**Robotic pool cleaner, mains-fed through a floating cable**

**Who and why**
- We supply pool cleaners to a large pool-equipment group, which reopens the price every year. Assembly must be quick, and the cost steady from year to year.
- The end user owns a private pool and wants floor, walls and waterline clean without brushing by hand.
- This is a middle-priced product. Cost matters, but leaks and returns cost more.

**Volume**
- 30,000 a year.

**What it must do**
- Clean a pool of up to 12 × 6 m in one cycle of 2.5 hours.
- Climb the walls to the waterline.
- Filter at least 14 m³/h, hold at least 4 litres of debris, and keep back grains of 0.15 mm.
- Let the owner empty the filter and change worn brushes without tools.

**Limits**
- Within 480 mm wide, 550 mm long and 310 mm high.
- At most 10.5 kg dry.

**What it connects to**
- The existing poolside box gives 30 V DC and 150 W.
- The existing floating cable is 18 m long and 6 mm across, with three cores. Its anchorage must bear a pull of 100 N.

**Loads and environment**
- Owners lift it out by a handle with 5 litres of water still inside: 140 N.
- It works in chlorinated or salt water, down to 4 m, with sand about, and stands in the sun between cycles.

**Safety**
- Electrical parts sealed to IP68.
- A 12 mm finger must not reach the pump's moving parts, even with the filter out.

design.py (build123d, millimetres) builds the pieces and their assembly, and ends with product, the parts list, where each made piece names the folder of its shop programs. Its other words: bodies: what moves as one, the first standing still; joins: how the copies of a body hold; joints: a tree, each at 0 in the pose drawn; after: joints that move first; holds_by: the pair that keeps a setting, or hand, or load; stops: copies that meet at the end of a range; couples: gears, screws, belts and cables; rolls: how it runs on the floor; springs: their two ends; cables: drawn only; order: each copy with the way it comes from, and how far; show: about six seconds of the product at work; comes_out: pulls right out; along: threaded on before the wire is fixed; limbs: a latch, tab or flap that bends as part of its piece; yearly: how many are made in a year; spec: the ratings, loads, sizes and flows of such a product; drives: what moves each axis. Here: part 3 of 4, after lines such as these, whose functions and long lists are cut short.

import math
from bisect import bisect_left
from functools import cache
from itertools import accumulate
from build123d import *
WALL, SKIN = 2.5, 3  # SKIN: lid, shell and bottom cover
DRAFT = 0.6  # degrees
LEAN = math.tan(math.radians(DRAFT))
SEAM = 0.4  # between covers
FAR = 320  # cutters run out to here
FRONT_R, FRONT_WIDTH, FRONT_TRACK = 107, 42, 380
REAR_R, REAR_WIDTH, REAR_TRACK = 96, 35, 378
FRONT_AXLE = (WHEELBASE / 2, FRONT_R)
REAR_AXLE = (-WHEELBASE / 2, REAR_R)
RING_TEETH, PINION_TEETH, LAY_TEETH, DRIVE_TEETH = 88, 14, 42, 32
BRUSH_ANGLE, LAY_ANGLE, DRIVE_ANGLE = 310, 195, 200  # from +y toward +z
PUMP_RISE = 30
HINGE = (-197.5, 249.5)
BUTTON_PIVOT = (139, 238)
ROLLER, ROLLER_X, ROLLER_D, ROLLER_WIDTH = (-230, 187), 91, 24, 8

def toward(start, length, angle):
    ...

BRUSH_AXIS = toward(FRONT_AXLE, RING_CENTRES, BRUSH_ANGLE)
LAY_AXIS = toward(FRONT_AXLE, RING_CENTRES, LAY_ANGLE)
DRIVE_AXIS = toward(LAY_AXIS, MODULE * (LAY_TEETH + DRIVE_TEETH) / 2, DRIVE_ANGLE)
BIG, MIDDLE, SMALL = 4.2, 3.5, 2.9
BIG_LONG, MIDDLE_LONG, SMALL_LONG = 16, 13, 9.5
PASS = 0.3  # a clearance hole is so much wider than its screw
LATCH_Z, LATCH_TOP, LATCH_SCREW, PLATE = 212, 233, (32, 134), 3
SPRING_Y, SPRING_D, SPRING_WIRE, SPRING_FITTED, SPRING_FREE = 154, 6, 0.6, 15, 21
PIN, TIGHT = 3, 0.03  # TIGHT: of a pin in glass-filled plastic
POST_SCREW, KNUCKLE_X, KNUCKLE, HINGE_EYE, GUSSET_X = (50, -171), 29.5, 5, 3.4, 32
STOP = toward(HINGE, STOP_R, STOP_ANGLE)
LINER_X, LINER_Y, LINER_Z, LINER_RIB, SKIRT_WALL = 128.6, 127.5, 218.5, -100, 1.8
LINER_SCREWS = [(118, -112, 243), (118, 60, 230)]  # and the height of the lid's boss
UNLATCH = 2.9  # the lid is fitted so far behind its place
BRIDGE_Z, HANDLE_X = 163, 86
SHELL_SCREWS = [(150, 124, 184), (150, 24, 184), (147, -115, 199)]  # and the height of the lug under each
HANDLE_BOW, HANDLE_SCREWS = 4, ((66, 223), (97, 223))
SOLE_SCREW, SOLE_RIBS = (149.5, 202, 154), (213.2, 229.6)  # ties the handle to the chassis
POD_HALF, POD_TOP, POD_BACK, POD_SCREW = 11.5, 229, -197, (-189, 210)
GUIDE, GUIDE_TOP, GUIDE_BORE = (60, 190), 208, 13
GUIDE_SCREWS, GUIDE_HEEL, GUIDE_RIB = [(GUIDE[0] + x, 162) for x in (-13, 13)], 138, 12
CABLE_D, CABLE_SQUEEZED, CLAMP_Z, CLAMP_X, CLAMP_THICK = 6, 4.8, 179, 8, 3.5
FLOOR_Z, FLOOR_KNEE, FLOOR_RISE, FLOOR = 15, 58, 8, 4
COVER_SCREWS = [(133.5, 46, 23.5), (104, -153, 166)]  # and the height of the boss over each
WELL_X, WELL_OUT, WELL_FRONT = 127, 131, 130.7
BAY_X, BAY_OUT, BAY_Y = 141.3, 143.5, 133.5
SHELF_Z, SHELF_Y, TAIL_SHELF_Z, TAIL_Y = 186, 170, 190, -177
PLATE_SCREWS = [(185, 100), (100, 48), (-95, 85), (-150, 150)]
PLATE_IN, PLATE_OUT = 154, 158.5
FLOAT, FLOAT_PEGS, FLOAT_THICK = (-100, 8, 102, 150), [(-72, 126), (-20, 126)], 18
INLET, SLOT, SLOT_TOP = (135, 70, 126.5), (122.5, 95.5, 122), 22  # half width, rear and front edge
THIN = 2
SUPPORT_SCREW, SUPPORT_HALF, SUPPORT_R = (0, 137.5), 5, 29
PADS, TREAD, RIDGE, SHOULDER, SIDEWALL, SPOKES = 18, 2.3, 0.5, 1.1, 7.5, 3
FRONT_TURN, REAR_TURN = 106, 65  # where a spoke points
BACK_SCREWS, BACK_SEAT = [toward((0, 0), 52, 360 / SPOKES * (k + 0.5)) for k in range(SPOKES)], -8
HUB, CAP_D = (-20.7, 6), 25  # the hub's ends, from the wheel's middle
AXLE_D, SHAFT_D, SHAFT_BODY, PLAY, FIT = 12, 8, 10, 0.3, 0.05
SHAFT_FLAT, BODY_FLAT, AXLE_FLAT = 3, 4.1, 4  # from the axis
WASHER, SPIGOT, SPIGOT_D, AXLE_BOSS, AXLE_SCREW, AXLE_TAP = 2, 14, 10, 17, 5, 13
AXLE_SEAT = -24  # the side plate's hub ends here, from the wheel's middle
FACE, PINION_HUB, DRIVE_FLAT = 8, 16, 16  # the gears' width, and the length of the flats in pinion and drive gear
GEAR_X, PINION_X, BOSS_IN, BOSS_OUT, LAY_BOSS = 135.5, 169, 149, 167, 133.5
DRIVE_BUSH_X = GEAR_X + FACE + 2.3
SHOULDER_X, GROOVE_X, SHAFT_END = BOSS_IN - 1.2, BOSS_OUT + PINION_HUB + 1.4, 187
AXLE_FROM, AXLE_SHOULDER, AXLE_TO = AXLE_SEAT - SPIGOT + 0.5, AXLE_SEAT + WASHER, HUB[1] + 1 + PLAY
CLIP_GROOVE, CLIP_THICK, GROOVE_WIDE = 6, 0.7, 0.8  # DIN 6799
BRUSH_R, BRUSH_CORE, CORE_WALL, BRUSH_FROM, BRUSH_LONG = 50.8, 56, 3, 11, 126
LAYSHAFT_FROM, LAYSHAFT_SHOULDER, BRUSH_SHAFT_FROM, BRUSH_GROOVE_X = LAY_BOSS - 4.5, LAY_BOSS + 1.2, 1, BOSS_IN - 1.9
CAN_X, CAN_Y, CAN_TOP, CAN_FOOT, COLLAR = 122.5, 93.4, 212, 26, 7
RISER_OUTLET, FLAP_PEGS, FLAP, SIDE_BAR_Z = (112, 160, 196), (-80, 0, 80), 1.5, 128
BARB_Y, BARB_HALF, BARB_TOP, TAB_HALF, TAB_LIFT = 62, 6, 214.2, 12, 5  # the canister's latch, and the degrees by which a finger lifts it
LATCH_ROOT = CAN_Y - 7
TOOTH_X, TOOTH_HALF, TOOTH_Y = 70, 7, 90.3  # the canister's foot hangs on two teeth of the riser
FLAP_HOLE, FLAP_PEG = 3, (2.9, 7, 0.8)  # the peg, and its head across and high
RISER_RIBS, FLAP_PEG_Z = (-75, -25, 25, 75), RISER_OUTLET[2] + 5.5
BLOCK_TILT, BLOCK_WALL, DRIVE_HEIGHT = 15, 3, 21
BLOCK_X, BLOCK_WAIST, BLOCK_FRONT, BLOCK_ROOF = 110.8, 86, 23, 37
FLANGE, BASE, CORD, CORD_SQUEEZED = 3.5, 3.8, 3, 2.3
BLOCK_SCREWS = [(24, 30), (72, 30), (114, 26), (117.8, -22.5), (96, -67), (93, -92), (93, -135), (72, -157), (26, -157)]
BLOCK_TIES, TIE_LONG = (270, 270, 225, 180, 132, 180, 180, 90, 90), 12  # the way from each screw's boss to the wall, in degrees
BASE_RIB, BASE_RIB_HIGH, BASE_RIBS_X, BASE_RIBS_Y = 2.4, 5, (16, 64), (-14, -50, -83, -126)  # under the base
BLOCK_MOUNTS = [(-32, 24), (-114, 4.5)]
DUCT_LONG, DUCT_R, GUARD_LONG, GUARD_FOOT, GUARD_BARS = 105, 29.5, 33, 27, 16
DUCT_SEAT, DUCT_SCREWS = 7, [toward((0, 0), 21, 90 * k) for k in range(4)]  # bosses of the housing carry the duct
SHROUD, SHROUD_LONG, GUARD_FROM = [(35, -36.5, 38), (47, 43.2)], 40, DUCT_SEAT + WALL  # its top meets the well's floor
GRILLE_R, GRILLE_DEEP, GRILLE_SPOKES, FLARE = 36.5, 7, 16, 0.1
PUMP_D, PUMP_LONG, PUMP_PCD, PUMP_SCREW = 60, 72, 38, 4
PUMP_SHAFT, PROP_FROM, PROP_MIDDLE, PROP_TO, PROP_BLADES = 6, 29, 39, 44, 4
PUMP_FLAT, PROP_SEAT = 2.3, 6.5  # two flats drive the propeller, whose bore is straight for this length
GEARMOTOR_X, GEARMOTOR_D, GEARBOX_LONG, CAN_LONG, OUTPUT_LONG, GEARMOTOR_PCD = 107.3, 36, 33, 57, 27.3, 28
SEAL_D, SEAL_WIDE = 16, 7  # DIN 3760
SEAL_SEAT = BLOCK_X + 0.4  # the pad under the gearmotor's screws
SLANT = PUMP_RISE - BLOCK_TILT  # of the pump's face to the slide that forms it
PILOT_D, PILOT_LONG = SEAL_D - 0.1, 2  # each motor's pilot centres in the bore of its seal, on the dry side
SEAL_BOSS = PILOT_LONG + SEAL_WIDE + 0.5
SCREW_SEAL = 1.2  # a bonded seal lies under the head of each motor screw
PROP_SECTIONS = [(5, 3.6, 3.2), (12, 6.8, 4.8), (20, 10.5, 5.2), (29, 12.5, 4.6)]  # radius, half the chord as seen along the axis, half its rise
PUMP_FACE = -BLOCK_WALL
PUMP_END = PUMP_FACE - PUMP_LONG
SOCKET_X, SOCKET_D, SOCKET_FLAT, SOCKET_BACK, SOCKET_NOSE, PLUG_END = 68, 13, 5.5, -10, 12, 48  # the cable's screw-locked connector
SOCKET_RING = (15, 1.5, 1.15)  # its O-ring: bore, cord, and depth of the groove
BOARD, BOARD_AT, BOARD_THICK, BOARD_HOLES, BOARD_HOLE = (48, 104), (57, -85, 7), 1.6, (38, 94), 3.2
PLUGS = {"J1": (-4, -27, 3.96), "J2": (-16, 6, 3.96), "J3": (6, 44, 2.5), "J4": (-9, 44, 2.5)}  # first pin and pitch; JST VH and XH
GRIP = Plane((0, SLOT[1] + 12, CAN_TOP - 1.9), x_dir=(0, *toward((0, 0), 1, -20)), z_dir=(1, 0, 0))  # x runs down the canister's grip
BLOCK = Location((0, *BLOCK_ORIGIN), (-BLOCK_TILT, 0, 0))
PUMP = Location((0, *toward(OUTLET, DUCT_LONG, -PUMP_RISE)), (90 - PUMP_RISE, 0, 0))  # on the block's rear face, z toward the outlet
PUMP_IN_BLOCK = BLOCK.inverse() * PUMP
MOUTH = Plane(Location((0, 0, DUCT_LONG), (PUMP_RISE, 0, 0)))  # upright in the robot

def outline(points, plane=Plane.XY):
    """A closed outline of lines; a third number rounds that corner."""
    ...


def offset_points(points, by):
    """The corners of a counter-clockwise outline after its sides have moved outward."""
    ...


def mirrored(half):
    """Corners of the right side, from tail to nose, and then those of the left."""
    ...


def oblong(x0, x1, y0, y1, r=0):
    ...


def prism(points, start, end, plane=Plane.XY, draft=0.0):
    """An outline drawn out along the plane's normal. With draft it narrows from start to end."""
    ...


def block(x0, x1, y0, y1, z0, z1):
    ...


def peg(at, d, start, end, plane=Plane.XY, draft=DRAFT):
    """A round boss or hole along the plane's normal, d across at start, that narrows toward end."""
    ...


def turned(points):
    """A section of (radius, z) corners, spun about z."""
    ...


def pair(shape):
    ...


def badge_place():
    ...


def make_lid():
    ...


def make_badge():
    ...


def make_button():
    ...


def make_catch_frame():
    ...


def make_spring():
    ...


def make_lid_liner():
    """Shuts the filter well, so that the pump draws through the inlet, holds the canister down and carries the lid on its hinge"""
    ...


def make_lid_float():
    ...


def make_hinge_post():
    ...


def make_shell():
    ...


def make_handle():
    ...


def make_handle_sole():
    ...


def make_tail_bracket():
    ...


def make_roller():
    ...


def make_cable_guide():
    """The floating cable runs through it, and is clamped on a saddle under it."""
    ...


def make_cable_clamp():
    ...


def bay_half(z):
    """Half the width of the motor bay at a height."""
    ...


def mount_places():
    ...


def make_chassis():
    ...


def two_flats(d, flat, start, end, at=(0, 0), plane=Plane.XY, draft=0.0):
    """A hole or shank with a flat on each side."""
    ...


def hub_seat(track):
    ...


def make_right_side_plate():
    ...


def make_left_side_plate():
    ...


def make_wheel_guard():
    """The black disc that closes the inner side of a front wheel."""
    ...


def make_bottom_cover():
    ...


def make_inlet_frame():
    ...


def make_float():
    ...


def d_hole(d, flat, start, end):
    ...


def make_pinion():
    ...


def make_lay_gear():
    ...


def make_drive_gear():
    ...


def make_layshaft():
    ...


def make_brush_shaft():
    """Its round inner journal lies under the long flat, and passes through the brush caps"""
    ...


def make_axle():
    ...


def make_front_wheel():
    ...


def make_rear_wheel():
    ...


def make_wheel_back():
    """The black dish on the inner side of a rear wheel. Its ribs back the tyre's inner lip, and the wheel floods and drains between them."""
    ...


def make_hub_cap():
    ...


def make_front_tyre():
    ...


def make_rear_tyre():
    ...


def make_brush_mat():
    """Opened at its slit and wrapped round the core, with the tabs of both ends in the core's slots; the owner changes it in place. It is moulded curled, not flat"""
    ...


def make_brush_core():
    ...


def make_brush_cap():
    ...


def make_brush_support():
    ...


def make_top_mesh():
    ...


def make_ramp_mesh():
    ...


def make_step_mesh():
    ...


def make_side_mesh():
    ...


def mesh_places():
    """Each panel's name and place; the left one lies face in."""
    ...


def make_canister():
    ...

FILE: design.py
def riser_duct(wall=0.0):
    x, back, front = SLOT[0] + THIN - wall, SLOT[1] - THIN + wall, SLOT[2] + THIN - wall
    low, top = SLOT_TOP - wall, CAN_TOP + 1.6 - wall
    side = [(back, low), (front, low), (front - (top - low) * LEAN, top, 14 - wall), (back + bool(wall) * (top - low) * LEAN, top)]
    return prism(side, -FAR, FAR, Plane.YZ) & prism(oblong(-x, x, 0, FAR), SLOT_TOP - THIN - 1, FAR, draft=DRAFT)


def riser_outlet():
    return prism(oblong(-RISER_OUTLET[0], RISER_OUTLET[0], *RISER_OUTLET[1:], 5), THIN + 1 - SLOT[1], -2.5 - SLOT[1], Plane.XZ, 1)


def latch_side():
    """The side view of the canister's latch: the underside from root to tip, then the top."""
    return [(CAN_Y + 1, CAN_TOP + 0.15), (BARB_Y - 5, CAN_TOP + 0.45), (BARB_Y - 11, CAN_TOP + 6.5), (BARB_Y - 9.5, CAN_TOP + 7.9), (BARB_Y - 4.1, CAN_TOP + 2.5), (LATCH_ROOT, CAN_TOP + 2.3), (CAN_Y - 4.4, CAN_TOP + 4), (CAN_Y + 1, CAN_TOP + 2)]


def riser_moulding(staked):
    back, x = SLOT[1] - THIN, CAN_X - WALL - PLAY
    collar = oblong(-x, x, CAN_FOOT + WALL + PLAY + 0.2, CAN_TOP - WALL - PLAY - 0.2, 3)
    root = back + 13
    with BuildPart() as riser:
        add(riser_duct())
        add(prism(collar, -back, COLLAR - back, Plane.XZ, DRAFT) - prism(offset_points(collar, -THIN), -back - 1, COLLAR - back + 1, Plane.XZ, -DRAFT))  # plugs into the canister
        tooth = [(TOOTH_Y - 1.6, CAN_FOOT - 0.2), (TOOTH_Y, CAN_FOOT - 0.2), (TOOTH_Y, CAN_FOOT + WALL + 1.5), (CAN_Y - COLLAR + 0.6, CAN_FOOT + WALL + 1.5), (CAN_Y - COLLAR + 0.6, CAN_FOOT + WALL)]
        add(pair(prism(tooth, TOOTH_X - TOOTH_HALF, TOOTH_X + TOOTH_HALF, Plane.YZ)))
        add(prism(latch_side(), -TAB_HALF, TAB_HALF, Plane.YZ) - block(-BARB_HALF - PLAY, BARB_HALF + PLAY, BARB_Y - 0.1, BARB_Y + 7.5, CAN_TOP, FAR))  # a finger lifts it off the canister's barb
        loop_plan = prism(mirrored([(40, root - 72, 28), (52, root)]), 200, 250, draft=1) - prism(mirrored([(28, root - 60, 17), (35, root - 17, 5)]), 260, 190, draft=1)
        add(loop_plan & prism(oblong(-90, 0, -1.7, 1.7), -60, 60, GRIP))  # the grip
        tip, heel = (GRIP.from_local_coords((at, 0, 0)) for at in (-50, -4))
        add(pair(prism([(tip.Y, tip.Z), (heel.Y, heel.Z + 0.7), (root + 8, CAN_TOP), (back + 2, CAN_TOP + 12), (tip.Y, tip.Z + 3)], 30, 50, Plane.YZ) & prism(oblong(36.6, 39.4, 0, FAR), 205, 240, draft=DRAFT)))  # its ribs
        add([prism([(SLOT[2] - 0.5, SLOT_TOP), (WELL_FRONT - SEAM, SLOT_TOP), (SLOT[2] + 4.5, CAN_TOP - 20), (SLOT[2] - 1.5, CAN_TOP - 14)], at - 2, at + 2, Plane.YZ)
             & prism(oblong(at - 1, at + 1, SLOT_TOP + 3, FAR), 2 - SLOT[2], -9 - SLOT[2], Plane.XZ, 2) for at in RISER_RIBS])
        d, head, high = FLAP_PEG
        for at in FLAP_PEGS:  # staked hot over the flap
            add(peg((at, FLAP_PEG_Z), d, -back - 0.5, FLAP - back + high * (1 if staked else (head / d) ** 2), Plane.XZ, 0))
            if staked:
                add(peg((at, FLAP_PEG_Z), head, FLAP - back, FLAP - back + high, Plane.XZ, 0))
        add(riser_duct(THIN), mode=Mode.SUBTRACT)
        add(riser_outlet(), mode=Mode.SUBTRACT)
    return riser.part


def make_riser():
    return riser_moulding(True)


def flap_outline():
    return oblong(-RISER_OUTLET[0] - 4, RISER_OUTLET[0] + 4, RISER_OUTLET[1] - 4, FLAP_PEG_Z + 5, 3)


def make_flap():
    with BuildPart() as flap:
        add(prism(flap_outline(), 0, FLAP))
        with Locations(*((x, FLAP_PEG_Z) for x in FLAP_PEGS)):
            Hole(FLAP_HOLE / 2)
    return flap.part


# ================================================================ motor block and pump
def block_plan(by=0.0):
    rear = PUMP_IN_BLOCK.position.Y - PUMP_IN_BLOCK.position.Z * math.tan(math.radians(PUMP_RISE - BLOCK_TILT))
    return offset_points(mirrored([(BLOCK_WAIST, rear, 6), (BLOCK_WAIST, -66, 10), (BLOCK_X, -44, 8), (BLOCK_X, BLOCK_FRONT, 6)]), by)


def block_body(wall=0.0):
    """The wedge of the housing: its rear face is square to the pump, its roof runs along it."""
    at = lambda up, ahead: tuple((PUMP_IN_BLOCK * Location((0, up, -ahead))).position)[1:]
    roof = DRIVE_HEIGHT + GEARMOTOR_D / 2 + 2 + BLOCK_WALL
    knee = at(BLOCK_ROOF, (at(BLOCK_ROOF, 0)[1] - roof) / math.sin(math.radians(PUMP_RISE - BLOCK_TILT)))
    side = [at(-60, 0), (BLOCK_FRONT + 0.5, at(-60, 0)[1]), (BLOCK_FRONT - 0.8, roof, 16), (*knee, 20), (*at(BLOCK_ROOF, 0), 6)]
    plan = block_plan(-wall)
    plan = [(x, y - 9 if y < -100 else y + 9 if y > 0 else y, r) for x, y, r in plan]
    return prism(offset_points(side, -wall), -FAR, FAR, Plane.YZ) & prism(plan, -wall, 90, draft=DRAFT)


def block_flange(start, end):
    return prism(block_plan(7), start, end, draft=1.5).fuse(*(p for at in BLOCK_SCREWS for p in pair(peg(at, 9.5, start, end, draft=1.5))))


def bolt_circle(d):
    return [toward((0, 0), d / 2, 45 + 90 * k) for k in range(4)]


def seal_seat(at, face, plane, d=SEAL_D + 0.1, draft=0.52):
    """From a motor's face outward: the bore for its pilot and its shaft seal, with a lead-in"""
    mouth = face + PILOT_LONG + SEAL_WIDE
    return peg(at, d, mouth, face - 0.5, plane, draft) + peg(at, d, mouth, mouth + 1, plane, -45)


def slanted_boss(at, d, high):
    """On the pump's face; its upper side runs on along the slide's way"""
    section = lambda r, rise, z: outline(oblong(at[0] - r, at[0] + r, at[1] - r, at[1] + r + rise, r - 0.1), Plane(PUMP_IN_BLOCK).offset(z))
    return Solid.make_loft([section(d / 2, 0, high), section(d / 2 + 0.15, (high + 1) * math.tan(math.radians(SLANT)), -1)], True)


def pump_face_cores():
    """What a slide forms in the block's rear face: the socket's keyed hole, and the core of the seal's bore"""
    hole = d_hole(SOCKET_D + 0.2, SOCKET_FLAT + 0.1, PUMP_FACE - 0.1, 1).moved(PUMP_IN_BLOCK * Location((SOCKET_X, 0, 0)))
    relief = Solid.extrude(hole.faces().sort_by(Axis.Y)[-1], (0, -6, 0))
    middle = (PUMP_IN_BLOCK * Location((0, 0, 2))).position
    return [hole + relief, peg((0, middle.Z), SEAL_D - 5, -middle.Y + 12, -middle.Y - 7.5, Plane.XZ, 1)]


def pump_face_holes():
    """The holes along the pump's axis, which are drilled in a jig"""
    face = Plane(PUMP_IN_BLOCK)
    pilots = [peg(at, 2.4, DUCT_SEAT, -0.7, face, 0) for at in DUCT_SCREWS]
    return [seal_seat((0, 0), PUMP_FACE, face, SEAL_D, 0), *(peg(at, PUMP_SCREW + 0.2, 1, PUMP_FACE - 0.5, face, 0) for at in bolt_circle(PUMP_PCD)), *pilots]


def block_side_holes():
    drive = (0, DRIVE_HEIGHT)
    return [
        seal_seat(drive, GEARMOTOR_X, Plane.YZ),
        *(peg((y, DRIVE_HEIGHT + z), 3.2, GEARMOTOR_X - 0.5, SEAL_SEAT + 1, Plane.YZ, 0) for y, z in bolt_circle(GEARMOTOR_PCD)),
        *(peg(at, 0.8 * BIG, WELL_OUT, 112, Plane.YZ, 0.5) for at in BLOCK_MOUNTS),
    ]

def housing_moulding():
    """Shows the water only plastic, rubber and stainless steel; the motors lie wholly inside."""
    ends = [bay_half(z + BIG) for _, z in mount_places()]
    (y0, z0), (y1, z1) = BLOCK_MOUNTS
    with BuildPart() as housing:
        add(block_body())
        add(block_flange(0, FLANGE) & prism(mirrored([(140, -1), (140, FLANGE - 0.5), (BLOCK_X - 3, FLANGE + 0.02)]), -FAR, FAR, Plane.XZ))
        for at, angle in zip(BLOCK_SCREWS, BLOCK_TIES):  # each boss is tied to the wall
            tie = prism(oblong(0, TIE_LONG, -1, 1), 1, 11, draft=DRAFT).moved(Location((*at, 0), angle))
            add(pair(peg(at, 2 * MIDDLE, 12, 1, draft=-DRAFT) + tie))
        add(pair(peg((0, DRIVE_HEIGHT), GEARMOTOR_PCD + 7, SEAL_SEAT, BLOCK_X - 1.5, Plane.YZ, 0)))
        add(pair(peg((0, DRIVE_HEIGHT), SEAL_D + 4.6, GEARMOTOR_X + SEAL_BOSS, BLOCK_X - 1.5, Plane.YZ, -DRAFT)))
        add([slanted_boss((0, 0), SEAL_D + 4, PUMP_FACE + SEAL_BOSS), *(slanted_boss(at, 2 * SMALL, DUCT_SEAT) for at in DUCT_SCREWS)])
        add(pair(peg((y0, z0), 2 * BIG, ends[0], BLOCK_X - 1.5, Plane.YZ, -DRAFT)))
        add(pair(prism(oblong(BLOCK_WAIST, 112, y1 - 11, y1 + 11), 0, FLANGE, draft=1.5)))  # a wing reaches from the waist to the chassis
        add(pair(prism([(y1 - BIG - 0.1, 0), (y1 + BIG + 0.1, 0), (y1 + BIG - 0.1, z1 + BIG, BIG - 0.3), (y1 - BIG + 0.1, z1 + BIG, BIG - 0.3)], 110, ends[1], Plane.YZ)))
        add(pair(prism([(BLOCK_WAIST - 1.5, 1), (111, 1), (111, z1 + BIG - 0.5), (BLOCK_WAIST - 1.5, 22)], -y1 - 3, -y1 + 3, Plane.XZ) & prism(oblong(0, FAR, y1 - 1.2, y1 + 1.2), 0, 30, draft=DRAFT)))
        pads = [pad for y, z in bolt_circle(GEARMOTOR_PCD)[2:] for pad in pair(block(GEARMOTOR_X, BLOCK_X, y - 2.5, y + 2.5, DRIVE_HEIGHT + z - 3, 60))]  # two lands, square to the shaft, where the wall has draft
        add(block_body(BLOCK_WALL).cut(*pads), mode=Mode.SUBTRACT)
        add([h for at in BLOCK_SCREWS for h in pair(peg(at, 0.8 * MIDDLE, 0, 10.2, draft=0.5))], mode=Mode.SUBTRACT)
        add([h for one in block_side_holes() for h in pair(one)] + pump_face_cores(), mode=Mode.SUBTRACT)
    return housing.part


def make_motor_housing():
    with BuildPart() as housing:
        add(housing_moulding())
        add(pump_face_holes(), mode=Mode.SUBTRACT)
    return housing.part


def board_holes():
    return [(sx * BOARD_HOLES[0] / 2, sy * BOARD_HOLES[1] / 2) for sx in (-1, 1) for sy in (-1, 1)]


def make_motor_base():
    sump = oblong(-26, 26, -106, -60, 8)
    posts = [(BOARD_AT[0] + x, BOARD_AT[1] + y) for x, y in board_holes()]
    half, root, crest = BASE_RIB / 2, -BASE + 0.5, -BASE - BASE_RIB_HIGH
    grid = [oblong(-FAR, FAR, y - half, y + half) for y in BASE_RIBS_Y] + [oblong(side * x - half, side * x + half, -FAR, FAR) for x in BASE_RIBS_X for side in (1, -1)]
    ribs = [prism(rib, root, crest, draft=1) for rib in grid]
    with BuildPart() as base:
        add(block_flange(0, -BASE))
        add(prism(block_plan(1.4), -CORD_SQUEEZED, 1) - prism(block_plan(-2.4), -5, 2), mode=Mode.SUBTRACT)  # the O-ring's groove
        add(prism(offset_points(sump, 2), -BASE + 0.5, -11, draft=15))
        add(prism(sump, 0, -8, draft=15), mode=Mode.SUBTRACT)  # room for the pump motor's end
        add(prism(block_plan(0.8), root, crest, draft=1) - prism(block_plan(-1.8), root + 0.5, crest - 1, draft=-1))  # keeps the seal squeezed between the screws
        add([prism(oblong(-98, 98, y - 0.9, y + 0.9), -0.5, 2.5, draft=2) for y in (-24, 13)])
        add([peg(at, 2 * SMALL + 0.6, BOARD_AT[2], -0.5, draft=-DRAFT) for at in posts])
        add([peg(at, 0.8 * SMALL, BOARD_AT[2], -1.7, draft=0.5) for at in posts], mode=Mode.SUBTRACT)
        add([h for at in BLOCK_SCREWS for h in pair(peg(at, MIDDLE + PASS, 1, -6, draft=0))], mode=Mode.SUBTRACT)
        add((ribs[0].fuse(*ribs[1:]) & prism(block_plan(6.4), root + 0.5, crest - 1, draft=1)) - prism(offset_points(sump, 1), 0, crest - 1, draft=15))  # keep it flat under pressure from either side
    return base.part


def make_block_seal():
    path = outline(block_plan(-0.5), Plane.XY.offset(CORD / 2 - CORD_SQUEEZED))
    with BuildPart() as seal:
        add(Solid.sweep(Face(Wire([Edge.make_circle(CORD / 2, Plane(path @ 0, z_dir=path % 0))])), path))
    return seal.part


def make_board():
    with BuildPart() as board:
        with BuildSketch():
            Rectangle(*BOARD)
            with Locations(*board_holes()):
                Circle(BOARD_HOLE / 2, mode=Mode.SUBTRACT)
        extrude(amount=BOARD_THICK)
    return board.part


def mouth_ring(r, back=0.0):
    return Wire([Edge.make_circle(r, MOUTH)]).moved(Location((0, 0, -back)))


def mouth_plug(r, start, end, flare=0.0):
    """A ring of the mouth, drawn along the pump's axis; its radius grows by flare on the way."""
    return Solid.make_loft([mouth_ring(r, start), mouth_ring(r + flare, end)], True)


def duct_bore(more=0.0, step=0.0):
    """From the propeller to the grille's seat, where it has widened into an upright circle."""
    throat = Wire([Edge.make_circle(DUCT_R + more, Plane.XY.offset(GUARD_LONG))])
    return Solid.make_loft([throat, mouth_ring(GRILLE_R + more - step, GRILLE_DEEP)], True)


def shroud_body(wall=0.0):
    (x, bottom, r), (top_x, top) = SHROUD
    section = offset_points(mirrored([(x, bottom, r), (top_x + 5 * (top_x - x) / (top - bottom), top + 5)]), -wall)
    return prism(section, wall, SHROUD_LONG + 1) & prism(oblong(-FAR, FAR, wall or -5, SHROUD_LONG - wall), -top - wall, 1 - bottom, Plane.XZ, DRAFT)


def shroud_plug():
    """The duct's way through the shroud, down to its seat."""
    return duct_bore(WALL + 0.15) + peg((0, 0), 2 * DUCT_R + 2, THIN, GUARD_LONG + 1, draft=-1)


def shroud_holes():
    """Round the seal's boss, the motor's screws and the duct's bosses."""
    return [peg(at, d, -1, THIN, draft=0) for d, places in ((SEAL_D + 8.2, [(0, 0)]), (9, bolt_circle(PUMP_PCD)), (10.1, DUCT_SCREWS)) for at in places]


def make_pump_shroud():
    """A trough round the guard, open only toward the filter well"""
    with BuildPart() as shroud:
        add(shroud_body())
        add(shroud_body(THIN + 0.1), mode=Mode.SUBTRACT)
        add(shroud_plug(), mode=Mode.SUBTRACT)
        add(shroud_holes(), mode=Mode.SUBTRACT)
    return shroud.part


def mouth_edge(side):
    """(y, z) of the top or bottom of the grille's rim."""
    return toward((0, DUCT_LONG), side * GRILLE_R, PUMP_RISE)


def grille_windows():
    return [block(-3.6, 3.6, y - side, y + 6 * side, z - 6.6, z - 2.8) for side in (1, -1) for y, z in [mouth_edge(side)]]


def make_duct():
    foot, head = Vector(GUARD_FOOT, 0, GUARD_FROM), Vector(DUCT_R, 0, GUARD_LONG)
    ends = [foot + (head - foot) * t for t in (-0.07, 1.07)]
    bar = Solid.make_loft([outline([(p.X - 1.4, 0), (p.X, -1.7), (p.X + 1.4, 0), (p.X, 1.7)], Plane.XY.offset(p.Z)) for p in ends], True)
    with BuildPart() as duct:
        add([duct_bore(WALL), mouth_plug(GRILLE_R + WALL, GRILLE_DEEP, 0, FLARE)])
        add([bar.rotate(Axis.Z, 360 / GUARD_BARS * (k + 0.5)) for k in range(GUARD_BARS)])  # the slotted guard
        add([duct_bore(0, 1), mouth_plug(GRILLE_R, GRILLE_DEEP, -GRILLE_DEEP, 2 * FLARE)], mode=Mode.SUBTRACT)
        add([peg((0, 0), 2 * GUARD_FOOT + 0.3, DUCT_SEAT, GUARD_FROM, draft=0), *(peg(at, 11.8, DUCT_SEAT + 1, THIN) for at in DUCT_SCREWS)])  # its feet hold the shroud down
        add([peg(at, 2 * SMALL + 0.2, DUCT_SEAT, 0, draft=-SLANT) + peg(at, SMALL + PASS, 0, GUARD_FROM + 1, draft=0) for at in DUCT_SCREWS] + [peg((0, 0), SEAL_D + 5, 0, GUARD_FROM + 1, draft=0)], mode=Mode.SUBTRACT)
        add(grille_windows(), mode=Mode.SUBTRACT)
    return duct.part


def make_grille():
    def hoop(outside, inside, front, rear):
        return mouth_plug(outside, rear, front, FLARE) - mouth_plug(inside, rear + 1, front - 1, -1.4 * FLARE)

    def spoke(angle):
        face = lambda half, back: MOUTH.from_local_coords(outline(oblong(6, GRILLE_R - 1, -half, half)).rotate(Axis.Z, angle)).moved(Location((0, 0, -back)))
        return Solid.make_loft([face(0.65 - FLARE, GRILLE_DEEP - 0.5), face(0.65, 0.3)], True)

    with BuildPart() as grille:
        add([hoop(GRILLE_R - 0.1, GRILLE_R - THIN, 0, GRILLE_DEEP), hoop(GRILLE_R - 7.5, GRILLE_R - 8.5, 0.15, GRILLE_DEEP - 2), hoop(7, 5, 0, GRILLE_DEEP), mouth_plug(5.5, THIN, 0)])
        add([spoke(360 / GRILLE_SPOKES * k) for k in range(GRILLE_SPOKES)])
        for side in (1, -1):  # barbs
            y, z = mouth_edge(side)
            add(prism([(y - side, z - 6), (y - 0.2 * side, z - 6), (y + 0.6 * side, z - 3.6), (y + 0.6 * side, z - 3), (y - side, z - 3)], -3, 3, Plane.YZ))
    return grille.part


def prop_blade():
    wires = []
    for r, chord, rise in PROP_SECTIONS:
        on = [Vector(r, y, PROP_MIDDLE + z) for y, z in ((-chord, rise - 0.6), (0, -1.2), (chord, -rise - 0.6), (chord, 0.6 - rise), (0, 1.2), (-chord, rise + 0.6))]
        wires.append(Wire([Edge.make_spline(on[:3]), Edge.make_line(on[2], on[3]), Edge.make_spline(on[3:]), Edge.make_line(on[5], on[0])]))
    return Solid.make_loft(wires)


def make_propeller():
    with BuildPart() as prop:
        add([prop_blade().rotate(Axis.Z, 360 / PROP_BLADES * k) for k in range(PROP_BLADES)])
        add(peg((0, 0), 2 * DUCT_R - 2, 0, 60, draft=0), mode=Mode.INTERSECT)
        add(turned([(0, PROP_FROM), (5.7, PROP_FROM), (6, PROP_MIDDLE - 3.8), (6, PROP_MIDDLE + 3.8), (5.7, PROP_TO + WALL, 1.5), (0, PROP_TO + WALL)]))
        for end, draft in ((PROP_TO + 0.2, 0), (PROP_FROM - 1, -DRAFT)):
            add(two_flats(PUMP_SHAFT + FIT, PUMP_FLAT + FIT, PROP_TO - PROP_SEAT, end, draft=draft), mode=Mode.SUBTRACT)
        add(two_flats(PUMP_SHAFT + 0.8, PUMP_FLAT + 0.4, PROP_FROM, PROP_FROM + 0.5, draft=45), mode=Mode.SUBTRACT)  # lead-in
        add(peg((0, 0), 3.2, 0, 60, draft=0), mode=Mode.SUBTRACT)
    return prop.part


# ================================================================ bought parts
def pan_screw(d, length, head, high, point):
    with BuildPart() as screw:
        tip = [(0.1 * d, -length), (d / 2, 0.8 * d - length)] if point else [(0.38 * d, -length), (d / 2, 0.12 * d - length)]
        add(turned([(0, -length), *tip, (d / 2, 0), (head / 2, 0), (head / 2, high, 0.45 * high), (0, high)]))
        with BuildSketch(Plane.XY.offset(high)):
            Rectangle(0.52 * head, 0.12 * head)
            Rectangle(0.12 * head, 0.52 * head)
        extrude(amount=-0.55 * high, mode=Mode.SUBTRACT)
    return screw.part


def ring(outside, bore, thick):
    with BuildPart() as part:
        with BuildSketch():
            Circle(outside / 2)
            Circle(bore / 2, mode=Mode.SUBTRACT)
        extrude(amount=thick)
    return part.part


def dowel(length):
    with BuildPart() as pin:
        with BuildSketch():
            Circle(PIN / 2)
        extrude(amount=length)
        chamfer(pin.edges().filter_by(GeomType.CIRCLE), 0.3)
    return pin.part


def flanged_bush(bore, flange, length):
    r = bore / 2
    with BuildPart() as bush:
        add(turned([(r, 1 - length), (r + 0.55, 1 - length), (r + 1, 1.8 - length), (r + 1, 0), (flange / 2, 0), (flange / 2, 1), (r + 0.3, 1), (r, 0.7)]))
    return bush.part


def make_clip():
    with BuildPart() as clip:
        with BuildSketch():
            Circle(6)
            Circle(CLIP_GROOVE / 2, mode=Mode.SUBTRACT)
            Polygon((0, -2.6), (2, -2.6), (7, -4), (7, 4), (2, 2.6), (0, 2.6), align=None, mode=Mode.SUBTRACT)
        extrude(amount=CLIP_THICK)
    return clip.part


def make_shaft_seal():
    r, out = SHAFT_D / 2, (SEAL_D + 0.35) / 2  # the rubber is oversize
    with BuildPart() as seal:
        add(turned([(out - 0.4, 0), (out, 0.6), (out, SEAL_WIDE), (r + 0.8, SEAL_WIDE), (r, SEAL_WIDE - 0.5), (r + 0.8, SEAL_WIDE - 1.6), (r, 1.8), (r + 0.9, 0.5), (r + 1.9, 0.8), (r + 1.9, SEAL_WIDE - 2), (out - 1.2, SEAL_WIDE - 2), (out - 1.2, 0)]))
    return seal.part


def make_gearmotor():
    r, end = GEARMOTOR_D / 2, -GEARBOX_LONG - CAN_LONG
    with BuildPart() as motor:
        add(turned([(0, end - 1.2), (5.7, end - 1.2), (5.7, end), (r - 0.1, end, 1), (r - 0.1, -GEARBOX_LONG - 0.5), (r - 0.5, -GEARBOX_LONG - 0.5), (r - 0.5, -GEARBOX_LONG), (r, -GEARBOX_LONG), (r, 0, 0.4), (PILOT_D / 2, 0), (PILOT_D / 2, PILOT_LONG, 0.4), (SHAFT_D / 2 + 0.05, PILOT_LONG), (SHAFT_D / 2 + 0.05, -14), (0, -14)]))
        with Locations((11.8, 0, end - 2), (-11.8, 0, end - 2)):
            Box(0.5, 3.2, 6)  # terminals
        add([peg(at, 3, 0, -7, draft=0) for at in bolt_circle(GEARMOTOR_PCD)], mode=Mode.SUBTRACT)
    return motor.part


def make_gearmotor_shaft():
    with BuildPart() as shaft:
        add(peg((0, 0), SHAFT_D, -14, OUTPUT_LONG, draft=0))
        chamfer(shaft.edges().group_by(Axis.Z)[-1], 0.5)
        add(pair(block(SHAFT_FLAT, 9, -9, 9, OUTPUT_LONG - DRIVE_FLAT, FAR)), mode=Mode.SUBTRACT)
    return shaft.part


def make_pump_motor():
    r, nose = PUMP_D / 2, PUMP_FACE + PILOT_LONG
    with BuildPart() as motor:
        add(turned([(0, PUMP_END - 5), (11, PUMP_END - 5, 1.5), (11, PUMP_END), (r - 1, PUMP_END, 3), (r - 1, PUMP_FACE - 10), (r, PUMP_FACE - 10), (r, PUMP_FACE), (PILOT_D / 2, PUMP_FACE), (PILOT_D / 2, nose, 0.4),
                    (SHAFT_D / 2 + 0.05, nose), (SHAFT_D / 2 + 0.05, PUMP_FACE - 14), (20.5, PUMP_FACE - 14), (20.5, PUMP_END + 8), (SHAFT_D / 2 + 0.05, PUMP_END + 8), (SHAFT_D / 2 + 0.05, PUMP_END), (0, PUMP_END)]))
        with Locations((8, 19, PUMP_END - 2.5), (-8, 19, PUMP_END - 2.5)):
            Box(4.8, 0.8, 7)  # terminals
        add([peg(at, PUMP_SCREW, PUMP_FACE, PUMP_FACE - 9, draft=0) for at in bolt_circle(PUMP_PCD)], mode=Mode.SUBTRACT)
    return motor.part


def make_pump_rotor():
    r = SHAFT_D / 2
    with BuildPart() as rotor:
        add(turned([(0, PUMP_END), (r, PUMP_END), (r, PUMP_END + 10), (10, PUMP_END + 10), (10, PUMP_END + 20), (20, PUMP_END + 20), (20, PUMP_FACE - 16), (r, PUMP_FACE - 16), (r, PROP_FROM), (PUMP_SHAFT / 2, PROP_FROM), (PUMP_SHAFT / 2, PROP_TO), (1.5, PROP_TO), (1.5, PROP_TO - 8), (0, PROP_TO - 8)]))
        add(pair(block(PUMP_FLAT, 9, -9, 9, PROP_FROM, FAR)), mode=Mode.SUBTRACT)
    return rotor.part


def hexagon(flats, start, end):
    return prism([toward((0, 0), flats / math.sqrt(3), 60 * k) for k in range(6)], start, end)


def make_socket():
    """On the block's rear face, with an O-ring in its flange."""
    (bore, cord, deep), r = SOCKET_RING, SOCKET_D / 2
    groove = [(bore / 2 - 0.1, 0), (bore / 2 - 0.1, deep), (bore / 2 + cord + 0.4, deep), (bore / 2 + cord + 0.4, 0)]
    with BuildPart() as socket:
        add(turned([(0, SOCKET_BACK), (r, SOCKET_BACK), (r, 0), *groove, (10.4, 0), (10.4, 3), (r, 3), (r, SOCKET_NOSE), (4.6, SOCKET_NOSE), (4.6, 4), (0, 4)]))
        add(block(SOCKET_FLAT, 9, -9, 9, SOCKET_BACK - 1, 0), mode=Mode.SUBTRACT)
        add(block(-0.8, 0.8, 3.6, 5, 3, SOCKET_NOSE - 1))  # key
    return socket.part


def make_socket_nut():
    with BuildPart() as nut:
        add(hexagon(17, -BLOCK_WALL, -BLOCK_WALL - 4))
        Cylinder(SOCKET_D / 2, 30, mode=Mode.SUBTRACT)
    return nut.part


def make_socket_seal():
    bore, cord, deep = SOCKET_RING
    with BuildPart() as seal:
        with Locations((0, 0, deep - cord / 2)):
            Torus((bore + cord) / 2, cord / 2)
    return seal.part


def make_plug():
    """Its coupling nut screws on the socket, and its rear nut seals and grips the cable."""
    r = SOCKET_D / 2
    with BuildPart() as plug:
        add(turned([(0, SOCKET_NOSE), (r, SOCKET_NOSE), (r, 4.5), (9.4, 4.5, 0.8), (9.4, 20, 1), (7.5, 20), (7.5, 34), (8, 34), (8, PLUG_END, 3), (CABLE_D / 2 + 0.1, PLUG_END), (CABLE_D / 2 + 0.1, 26), (0, 26)]))
    return plug.part


# ================================================================ assembly
SIDES = (1, -1)  # right, left
PLATE_WASHER = 1  # ISO 7093 M5


def across(side, x, at, turn=0):
    """The place of a piece whose own z runs outward along an axle."""
    return Plane((side * x, *at), x_dir=(0, *toward((0, 0), 1, turn)), z_dir=(side, 0, 0)).location


def both(x, at, turn=0):
    return [across(side, x, at, turn) for side in SIDES]


def under(x, y, z):
    """The places of a pair of screws that go in from below."""
    return [Location((side * x, y, z), (180, 0, 0)) for side in SIDES]


def meshing(angle):
    """Where a pinion's first tooth points, in the ring at this angle from the axle."""
    return angle + (FRONT_TURN - angle) * RING_TEETH / PINION_TEETH


LAY_TURN, BRUSH_TURN = meshing(LAY_ANGLE), meshing(BRUSH_ANGLE)
DRIVE_TURN = DRIVE_ANGLE + 180 - (LAY_TURN - DRIVE_ANGLE) * LAY_TEETH / DRIVE_TEETH + 180 / DRIVE_TEETH
FLIP = Rot(180, 0, 0)
FRONT, REAR = both(FRONT_TRACK / 2, FRONT_AXLE, FRONT_TURN), both(REAR_TRACK / 2, REAR_AXLE, REAR_TURN)
LAY, BRUSH = both(0, LAY_AXIS, LAY_TURN), both(0, BRUSH_AXIS, BRUSH_TURN)
GEARMOTORS = [across(1, GEARMOTOR_X, DRIVE_AXIS, -BLOCK_TILT), across(-1, GEARMOTOR_X, DRIVE_AXIS, 90 - BLOCK_TILT)]  # their terminals are a quarter turn apart
FLOAT_MIDDLE = ((FLOAT[0] + FLOAT[1]) / 2, (FLOAT[2] + FLOAT[3]) / 2)
BUTTON_PIN, HINGE_PIN, ROLLER_PIN = 36, 14, 22
AXLES = both(FRONT_TRACK / 2, FRONT_AXLE) + both(REAR_TRACK / 2, REAR_AXLE)
CLAMP = Plane((GUIDE[0], GUIDE[1] + CABLE_SQUEEZED / 2, CLAMP_Z), x_dir=(1, 0, 0), z_dir=(0, 1, 0)).location
SOCKET = PUMP * Pos(SOCKET_X, 0, 0)

if __name__ == "__main__":
    big, middle, small = pan_screw(BIG, BIG_LONG, 8, 3.5, True), pan_screw(MIDDLE, MIDDLE_LONG, 6.6, 2.9, True), pan_screw(SMALL, SMALL_LONG, 5.5, 2.4, True)
    gearmotor_screw, propeller_screw, pump_screw, axle_screw = pan_screw(3, 10, 5.6, 2.4, False), pan_screw(3, 8, 5.6, 2.4, False), pan_screw(PUMP_SCREW, 10, 8, 3.1, False), pan_screw(AXLE_SCREW, 10, 9.5, 3.7, False)
    wheel_bush, shaft_bush = flanged_bush(AXLE_D, 20, 9), flanged_bush(SHAFT_D, 15, 5.5)
    thrust_washer, axle_washer = ring(20, 10.5, WASHER), ring(15, 5.3, PLATE_WASHER)
    button_pin, hinge_pin, roller_pin = dowel(BUTTON_PIN), dowel(HINGE_PIN), dowel(ROLLER_PIN)
    gearmotor_screw_seal, pump_screw_seal = ring(6.35, 3.05, SCREW_SEAL), ring(7.26, 4.1, SCREW_SEAL)
    lid, badge, button, catch_frame, spring, hinge_post = make_lid(), make_badge(), make_button(), make_catch_frame(), make_spring(), make_hinge_post()
    lid_liner, lid_float, pump_shroud = make_lid_liner(), make_lid_float(), make_pump_shroud()
    shell, handle, handle_sole, tail_bracket, roller, cable_guide, cable_clamp = make_shell(), make_handle(), make_handle_sole(), make_tail_bracket(), make_roller(), make_cable_guide(), make_cable_clamp()
    chassis, right_side_plate, left_side_plate, bottom_cover, inlet_frame, foam = make_chassis(), make_right_side_plate(), make_left_side_plate(), make_bottom_cover(), make_inlet_frame(), make_float()
    front_wheel, rear_wheel, front_tyre, rear_tyre, wheel_back, wheel_guard, hub_cap, axle = make_front_wheel(), make_rear_wheel(), make_front_tyre(), make_rear_tyre(), make_wheel_back(), make_wheel_guard(), make_hub_cap(), make_axle()
    pinion, lay_gear, drive_gear, layshaft, brush_shaft, clip = make_pinion(), make_lay_gear(), make_drive_gear(), make_layshaft(), make_brush_shaft(), make_clip()
    brush_core, brush_mat, brush_cap, brush_support = make_brush_core(), make_brush_mat(), make_brush_cap(), make_brush_support()
    canister, riser, flap, top_mesh, ramp_mesh, step_mesh, side_mesh = make_canister(), make_riser(), make_flap(), make_top_mesh(), make_ramp_mesh(), make_step_mesh(), make_side_mesh()
    motor_housing, motor_base, block_seal, board = make_motor_housing(), make_motor_base(), make_block_seal(), make_board()
    socket, socket_seal, socket_nut, plug = make_socket(), make_socket_seal(), make_socket_nut(), make_plug()
    gearmotor, gearmotor_shaft, shaft_seal = make_gearmotor(), make_gearmotor_shaft(), make_shaft_seal()
    pump_motor, pump_rotor, duct, grille, propeller = make_pump_motor(), make_pump_rotor(), make_duct(), make_grille(), make_propeller()
    meshes = [place for _, place in mesh_places()]

    assembly = Compound(children=[
        Location() * chassis,  # Chassis-1
        Location() * inlet_frame,  # Inlet frame-1
        Location() * right_side_plate,  # Right side plate-1
        Location() * left_side_plate,  # Left side plate-1
        *[place * big for at in PLATE_SCREWS for place in both(PLATE_OUT, at)],  # Plate screw
        *[place * foam for place in both(WELL_OUT, FLOAT_MIDDLE)],  # Float
        Location() * bottom_cover,  # Bottom cover-1
        *[place * big for x, y, z in COVER_SCREWS for place in under(x, y, z - WALL)],  # Cover screw
        Location() * cable_guide,  # Cable guide-1
        CLAMP * cable_clamp,  # Cable clamp-1
        *[CLAMP * Pos(side * CLAMP_X, 0, CLAMP_THICK) * small for side in SIDES],  # Clamp screw
        *[Location((*at, SHELF_Z + PLATE)) * big for at in GUIDE_SCREWS],  # Guide screw
        Location() * shell,  # Shell-1
        *[place * big for x, y, z in SHELL_SCREWS for place in under(x, y, z - PLATE + (x - WELL_OUT - 3) * LEAN)],  # Shell screw
        Location() * handle,  # Handle-1
        Location() * handle_sole,  # Handle sole-1
        *[place * big for at in HANDLE_SCREWS for place in under(*at, BRIDGE_Z + 4)],  # Handle screw
        *[place * big for place in under(*SOLE_SCREW[:2], SOLE_SCREW[2] - PLATE + (SOLE_SCREW[0] - BAY_OUT - 3) * LEAN)],  # Sole screw
        *[Location((side * ROLLER_X, 0, 0)) * tail_bracket for side in SIDES],  # Tail bracket
        *[place * small for place in under(ROLLER_X, POD_SCREW[0], POD_SCREW[1] - PLATE)],  # Bracket screw
        *[place * roller for place in both(ROLLER_X, ROLLER)],  # Roller
        *[place * roller_pin for place in both(ROLLER_X - ROLLER_PIN / 2, ROLLER)],  # Roller pin
        Location() * lid,  # Lid-1
        badge_place() * badge,  # Badge-1
        Location() * lid_liner,  # Lid liner-1
        *[place * small for x, y, z in LINER_SCREWS for place in under(x, y, z - PLATE)],  # Liner screw
        Location((0, 0, LINER_Z)) * lid_float,  # Lid float-1
        Location() * hinge_post,  # Hinge post-1
        *[place * small for place in under(*POST_SCREW, TAIL_SHELF_Z - WALL)],  # Post screw
        *[place * hinge_pin for place in both(KNUCKLE_X - 2, HINGE)],  # Hinge pin
        *[place * hinge_pin for place in both(KNUCKLE_X - 2, STOP)],  # Stop pin
        Location() * catch_frame,  # Catch frame-1
        *[place * small for place in under(*LATCH_SCREW, LATCH_TOP - PLATE)],  # Catch screw
        Location() * button,  # Button-1
        across(1, -BUTTON_PIN / 2, BUTTON_PIVOT) * button_pin,  # Button pin-1
        Location((0, SPRING_Y, LATCH_Z + PLATE)) * spring,  # Spring-1
        Location() * canister,  # Canister-1
        meshes[0] * top_mesh,  # Top mesh-1
        meshes[1] * ramp_mesh,  # Ramp mesh-1
        meshes[2] * step_mesh,  # Step mesh-1
        *[place * side_mesh for place in meshes[3:]],  # Side mesh
        Location() * riser,  # Riser-1
        Plane.XZ.offset(THIN - SLOT[1]).location * flap,  # Flap-1
        *[place * front_wheel for place in FRONT],  # Front wheel
        *[place * front_tyre for place in FRONT],  # Front tyre
        *[place * rear_wheel for place in REAR],  # Rear wheel
        *[place * rear_tyre for place in REAR],  # Rear tyre
        *[place * wheel_back for place in REAR],  # Wheel back
        *[place * Pos(*at, BACK_SEAT - WALL) * FLIP * small for place in REAR for at in BACK_SCREWS],  # Back screw
        *[place * Pos(0, 0, width / 2 - 4) * hub_cap for places, width in ((FRONT, FRONT_WIDTH), (REAR, REAR_WIDTH)) for place in places],  # Hub cap
        *[place * Pos(0, 0, HUB[0]) * FLIP * wheel_bush for place in FRONT + REAR],  # Inner wheel bush
        *[place * Pos(0, 0, HUB[1]) * wheel_bush for place in FRONT + REAR],  # Outer wheel bush
        *[place * axle for place in AXLES],  # Axle
        *[place * Pos(0, 0, AXLE_SEAT) * thrust_washer for place in FRONT + REAR],  # Thrust washer
        *[place * Pos(0, 0, AXLE_SEAT - SPIGOT) * FLIP * axle_washer for place in FRONT + REAR],  # Axle washer
        *[place * Pos(0, 0, AXLE_SEAT - SPIGOT - PLATE_WASHER) * FLIP * axle_screw for place in FRONT + REAR],  # Axle screw
        *[place * Pos(0, 0, AXLE_TO) * axle_washer for place in FRONT + REAR],  # Wheel washer
        *[place * Pos(0, 0, AXLE_TO + PLATE_WASHER) * axle_screw for place in FRONT + REAR],  # Wheel screw
        *[across(1, x, FRONT_AXLE) * wheel_guard for x in (hub_seat(FRONT_TRACK) - THIN, -hub_seat(FRONT_TRACK))],  # Wheel guard
        *[place * layshaft for place in LAY],  # Layshaft
        *[place * Pos(0, 0, GEAR_X) * lay_gear for place in LAY],  # Lay gear
        *[place * Pos(0, 0, LAY_BOSS) * shaft_bush for place in LAY],  # Chassis bush
        *[place * Pos(0, 0, BOSS_IN) * FLIP * shaft_bush for place in BRUSH],  # Inner plate bush
        *[place * Pos(0, 0, BOSS_OUT) * shaft_bush for place in LAY + BRUSH],  # Outer plate bush
        *[place * Pos(0, 0, PINION_X) * pinion for place in LAY + BRUSH],  # Pinion
        *[place * Pos(0, 0, GROOVE_X + FIT) * FLIP * Rot(0, 180, 0) * clip for place in LAY + BRUSH],  # Clip
        *[place * Pos(0, 0, BRUSH_GROOVE_X + FIT) * FLIP * Rot(0, 180, 0) * clip for place in BRUSH],  # Brush clip
        *[place * drive_gear for place in both(GEAR_X, DRIVE_AXIS, DRIVE_TURN)],  # Drive gear
        *[place * FLIP * wheel_bush for place in both(DRIVE_BUSH_X, DRIVE_AXIS)],  # Drive bush
        *[place * brush_shaft for place in BRUSH],  # Brush shaft
        *[place * Pos(0, 0, BRUSH_FROM) * brush_core for place in BRUSH],  # Brush core
        *[place * Pos(0, 0, BRUSH_FROM) * brush_mat for place in BRUSH],  # Brush mat
        *[place * end * brush_cap for end in (Pos(0, 0, BRUSH_FROM), Pos(0, 0, BRUSH_FROM + BRUSH_LONG) * FLIP) for place in BRUSH],  # Brush cap
        Location() * brush_support,  # Brush support-1
        under(*SUPPORT_SCREW, FLOOR_Z)[0] * big,  # Support screw-1
        BLOCK * motor_housing,  # Motor housing-1
        *[place * big for at in mount_places() for place in both(WELL_OUT, at)],  # Block screw
        BLOCK * motor_base,  # Motor base-1
        BLOCK * block_seal,  # Block seal-1
        *[BLOCK * place * middle for at in BLOCK_SCREWS for place in under(*at, -BASE)],  # Base screw
        BLOCK * Pos(BOARD_AT) * board,  # Board-1
        *[BLOCK * Pos(BOARD_AT) * Pos(*at, BOARD_THICK) * small for at in board_holes()],  # Board screw
        *[place * gearmotor for place in GEARMOTORS],  # Gearmotor
        *[place * gearmotor_shaft for place in both(GEARMOTOR_X, DRIVE_AXIS, DRIVE_TURN)],  # Gearmotor shaft
        *[place * Pos(*at, SEAL_SEAT - GEARMOTOR_X) * gearmotor_screw_seal for place in GEARMOTORS for at in bolt_circle(GEARMOTOR_PCD)],  # Gearmotor screw seal
        *[place * Pos(*at, SEAL_SEAT + SCREW_SEAL - GEARMOTOR_X) * gearmotor_screw for place in GEARMOTORS for at in bolt_circle(GEARMOTOR_PCD)],  # Gearmotor screw
        *[place * Pos(0, 0, SEAL_WIDE) * FLIP * shaft_seal for place in both(GEARMOTOR_X + PILOT_LONG, DRIVE_AXIS)],  # Drive seal
        PUMP * pump_motor,  # Pump motor-1
        PUMP * pump_rotor,  # Pump rotor-1
        PUMP * Pos(0, 0, PUMP_FACE + PILOT_LONG + SEAL_WIDE) * FLIP * shaft_seal,  # Pump seal-1
        *[PUMP * Pos(*at, 0) * pump_screw_seal for at in bolt_circle(PUMP_PCD)],  # Pump screw seal
        *[PUMP * Pos(*at, SCREW_SEAL) * pump_screw for at in bolt_circle(PUMP_PCD)],  # Pump screw
        PUMP * pump_shroud,  # Pump shroud-1
        PUMP * duct,  # Duct-1
        *[PUMP * Pos(*at, GUARD_FROM) * small for at in DUCT_SCREWS],  # Duct screw
        PUMP * propeller,  # Propeller-1
        PUMP * Pos(0, 0, PROP_TO + WALL) * propeller_screw,  # Propeller screw-1
        PUMP * grille,  # Grille-1
        SOCKET * socket,  # Cable socket-1
        SOCKET * socket_seal,  # Socket seal-1
        SOCKET * socket_nut,  # Socket nut-1
        SOCKET * plug,  # Cable plug-1
    ])


# ================================================================ product
def copies(name, *numbers):
    return [f"{name}-{k}" for k in numbers]


def all_of(name, count):
    return copies(name, *range(1, count + 1))


def point(frame, *at):
    return [round(v, 2) for v in (frame * Location(at)).position]


def way(frame, *direction):
    return [round(a - b, 4) for a, b in zip((frame * Location(direction)).position, frame.position)]


def made(name, material, finish, **more):
    return {name: {"folder": name.lower().replace(" ", "_"), "material": material, "finish": finish, **more}}


def bought(what, names, **more):
    return {name: {"bought": what, **more} for name in names}


def tapped(d, pitch, places, start, end):
    return [{"male": False, "d": d, "pitch": pitch, "from": [*at, start], "to": [*at, end]} for at in places]


def put(names, direction, travel):
    return {"put": [names] if isinstance(names, str) else names, "from": list(direction), "travel": travel}


def hinge(name, moves, at, axis=(1, 0, 0), on="frame", **more):
    return {"name": name, "type": "hinge", "on": on, "moves": moves, "at": list(at), "axis": list(axis), **more}


UP, DOWN, AHEAD, BEHIND = (0, 0, 1), (0, 0, -1), (0, 1, 0), (0, -1, 0)
OUTWARD, INWARD = way(PUMP, 0, 0, 1), way(PUMP, 0, 0, -1)

OVER_BLOCK, UNDER_BLOCK = way(BLOCK, 0, 0, 1), way(BLOCK, 0, 0, -1)
HANDS = [("right", 1, 1), ("left", 2, -1)]  # name, number of the copies, sign of x
DARK, SILVER, GREY, BLACK, YELLOW, WHITE = "#504c4a plastic", "#7d797a plastic", "#6f6b6c plastic", "#1d1d1f plastic", "#f6d21a plastic", "#ecebe4 plastic"
A4 = {"material": "stainless steel 316", "finish": "stainless steel"}
GEARMOTOR = "geared dc motor, planetary, 36 across, 24 V, 200 rpm, 0.9 N m, with a long stainless output with two flats"
PUMP_MOTOR = "dc motor 60 mm, 24 V, 80 W, 2800 rpm, with two ball bearings"
MESHES = ["Top mesh-1", "Ramp mesh-1", "Step mesh-1", *all_of("Side mesh", 2)]
GEARING = LAY_TEETH / DRIVE_TEETH * RING_TEETH / PINION_TEETH


def back_screws(k):
    return copies("Back screw", *range(SPOKES * (k - 1) + 1, SPOKES * k + 1))


def wheel_group(name, k, sign, number, extra):
    out, back = (sign, 0, 0), (-sign, 0, 0)
    return {"group": f"{name} wheel {k}", "steps": [
        put(f"{name.capitalize()} wheel-{k}", out, 1), put(f"Inner wheel bush-{number}", back, 30), put(f"Outer wheel bush-{number}", out, 30), put(f"{name.capitalize()} tyre-{k}", out, 60), *(put(copy, back, 30) for copy in extra)]}


def motor_block_steps():
    steps_ = [put("Motor housing-1", UP, 1), {"group": "socket", "steps": [put("Cable socket-1", UP, 1), put("Socket seal-1", INWARD, 20)]}, put("@socket", OUTWARD, 30),
              {"put": ["Socket nut-1"], "path": [[10 * v for v in INWARD], [70 * v for v in UNDER_BLOCK]]},
              {"put": ["Pump motor-1", "Pump rotor-1"], "path": [[48 * v for v in INWARD], [90 * v for v in UNDER_BLOCK]]},
              put(all_of("Pump screw seal", 4), OUTWARD, 30), put(all_of("Pump screw", 4), OUTWARD, 40), put("Pump seal-1", OUTWARD, 60)]
    for _, k, sign in HANDS:
        out, four = (sign, 0, 0), range(4 * k - 3, 4 * k + 1)
        steps_ += [{"put": [f"Gearmotor-{k}", f"Gearmotor shaft-{k}"], "path": [[-(OUTPUT_LONG + 0.2) * sign, 0, 0], [70 * v for v in UNDER_BLOCK]]},
                   put(copies("Gearmotor screw seal", *four), out, 40), put(copies("Gearmotor screw", *four), out, 40), put(f"Drive seal-{k}", out, 40)]
    # The block is shut and tested with air before it gets its duct.
    return steps_ + [{"group": "base", "steps": [put("Motor base-1", UP, 1), put("Board-1", OVER_BLOCK, 30), put(all_of("Board screw", 4), OVER_BLOCK, 30), put("Block seal-1", OVER_BLOCK, 30)]},
                     put("@base", UNDER_BLOCK, 40), put(all_of("Base screw", 2 * len(BLOCK_SCREWS)), UNDER_BLOCK, 30),
                     put("Pump shroud-1", OUTWARD, 60), put("Duct-1", OUTWARD, 60), put(all_of("Duct screw", 4), OUTWARD, 140), put("Propeller-1", OUTWARD, 120), put("Propeller screw-1", OUTWARD, 100), put("Grille-1", OUTWARD, 50)]


def assembly_order():
    # The cable comes with its guide and clamp on it; its plug passes through the chassis's window and screws on to the shut block.
    order = [put("Chassis-1", UP, 1), put("Inlet frame-1", DOWN, 30), {"group": "motor block", "steps": motor_block_steps()}, put("@motor block", DOWN, 230),
             {"group": "cable guide", "steps": [put("Cable guide-1", UP, 1), put("Cable clamp-1", AHEAD, 20), put(all_of("Clamp screw", 2), AHEAD, 30)]}, put("@cable guide", UP, 70), put(all_of("Guide screw", 2), UP, 60),
             put("Cable plug-1", OUTWARD, 70), put("Brush support-1", AHEAD, 120), put("Support screw-1", DOWN, 40)]
    for hand, k, sign in HANDS:
        out, back = (sign, 0, 0), (-sign, 0, 0)
        order += [put(copies("Block screw", k, k + 2), out, 40), put(f"Chassis bush-{k}", out, 30), put(f"Float-{k}", out, 40),
                  {"group": f"{hand} brush", "steps": [put(f"Brush core-{k}", out, 1), {"put": [f"Brush mat-{k}"], "in_place": "wound"}, put(f"Brush cap-{k}", back, 20), put(f"Brush cap-{k + 2}", out, 20)]},
                  {"group": f"{hand} brush shaft", "steps": [put(f"Brush shaft-{k}", out, 1), put(f"Brush clip-{k}", way(BRUSH[k - 1], 1, 0, 0), 20)]},
                  put(f"@{hand} brush", AHEAD, 130), put(f"@{hand} brush shaft", out, 190), put(f"Drive gear-{k}", out, 50), put(f"Lay gear-{k}", out, 40), put(f"Layshaft-{k}", out, 60),
                  {"group": f"{hand} side", "steps": [
                      put(f"{hand.capitalize()} side plate-1", out, 1), put(f"Drive bush-{k}", back, 60), put(f"Inner plate bush-{k}", back, 60), put(copies("Outer plate bush", k, k + 2), out, 30), put(f"Wheel guard-{k}", out, 30),
                      put(copies("Thrust washer", k, k + 2), out, 30), put(copies("Axle", k, k + 2), out, 40), put(copies("Axle washer", k, k + 2), back, 60), put(copies("Axle screw", k, k + 2), back, 60)]},
                  put(f"@{hand} side", out, 80), put(copies("Plate screw", k, k + 2, k + 4, k + 6), out, 60), put(copies("Pinion", k, k + 2), out, 40),
                  put(f"Clip-{k}", way(LAY[k - 1], 1, 0, 0), 130), put(f"Clip-{k + 2}", way(BRUSH[k - 1], 1, 0, 0), 130)]
    order += [{"group": "rollers 1", "steps": [put("Tail bracket-1", UP, 1), {"put": ["Roller-1"], "path": [[0, 5, 0], [0, 0, -40]]}, put("Roller pin-1", (1, 0, 0), 30)]},
              {"group": "rollers 2", "steps": [put("Tail bracket-2", UP, 1), {"put": ["Roller-2"], "path": [[0, 5, 0], [0, 0, -40]]}, put("Roller pin-2", (-1, 0, 0), 30)]},
              {"group": "shell", "steps": [put("Shell-1", UP, 1), put("@rollers 1", BEHIND, 60), put("@rollers 2", BEHIND, 60), put(all_of("Bracket screw", 2), DOWN, 110),
                                           {"group": "handle", "steps": [put("Handle sole-1", UP, 1), put("Handle-1", UP, 50), put(copies("Handle screw", 1, 2), DOWN, 30)]}, put("@handle", DOWN, 100), put(copies("Handle screw", 3, 4), DOWN, 80)]},
              put("@shell", UP, 180), put(all_of("Shell screw", 6), DOWN, 230), put(all_of("Sole screw", 2), DOWN, 180),
              {"group": "canister", "steps": [put(MESHES, UP, 1), put("Canister-1", UP, 240),
                                              {"group": "riser", "steps": [put("Flap-1", UP, 1), put("Riser-1", AHEAD, 20)]},
                                              {"put": ["@riser"], "turn": {"at": [0, CAN_Y, CAN_FOOT], "axis": [-1, 0, 0], "angle": 10}, "path": [[0, 0, 4], [0, 60, 0]]}]},
              put("@canister", UP, 240),
              {"group": "lid", "steps": [put("Lid-1", UP, 1), put("Badge-1", UP, 30),
                                         {"group": "catch", "steps": [put("Catch frame-1", UP, 1), put("Spring-1", UP, 40), put("Button-1", UP, 90), put("Button pin-1", (1, 0, 0), 60)]}, put("@catch", DOWN, 90), put(all_of("Catch screw", 2), DOWN, 50),
                                         {"group": "liner", "steps": [put("Lid liner-1", UP, 1), put("Lid float-1", UP, 40), put("Hinge post-1", DOWN, 70), *(put([f"Hinge pin-{k}", f"Stop pin-{k}"], (sign, 0, 0), 50) for _, k, sign in HANDS)]},
                                         put("@liner", DOWN, 80), put(all_of("Liner screw", 4), DOWN, 70)]},
              {"put": ["@lid"], "path": [[0, -UNLATCH, 0.05], [0, 0, 15], [0, UNLATCH, 0], [0, 0, 145]]}, put(all_of("Post screw", 2), DOWN, 190),
              put("Bottom cover-1", DOWN, 180), put(all_of("Cover screw", 4), DOWN, 170)]
    for _, k, sign in HANDS:
        out = (sign, 0, 0)
        order += [wheel_group("front", k, sign, k, []), wheel_group("rear", k, sign, k + 2, [f"Wheel back-{k}", back_screws(k)]), put(f"@front wheel {k}", out, 60), put(f"@rear wheel {k}", out, 60),
                  put(copies("Wheel washer", k, k + 2), out, 40), put(copies("Wheel screw", k, k + 2), out, 40), put(copies("Hub cap", k, k + 2), out, 30)]
    return order


def lead(d, finish, *points):
    """A wire inside the motor block; each point is a place and a direction in the block's frame."""
    return {"d": d, "finish": finish, "through": [["frame", point(BLOCK, *at), way(BLOCK, *heading)] for at, heading in points]}


def socket_pin(name, number):
    x, y, pitch = PLUGS[name]
    return (BOARD_AT[0] + x + pitch * number, BOARD_AT[1] + y, BOARD_AT[2] + BOARD_THICK)
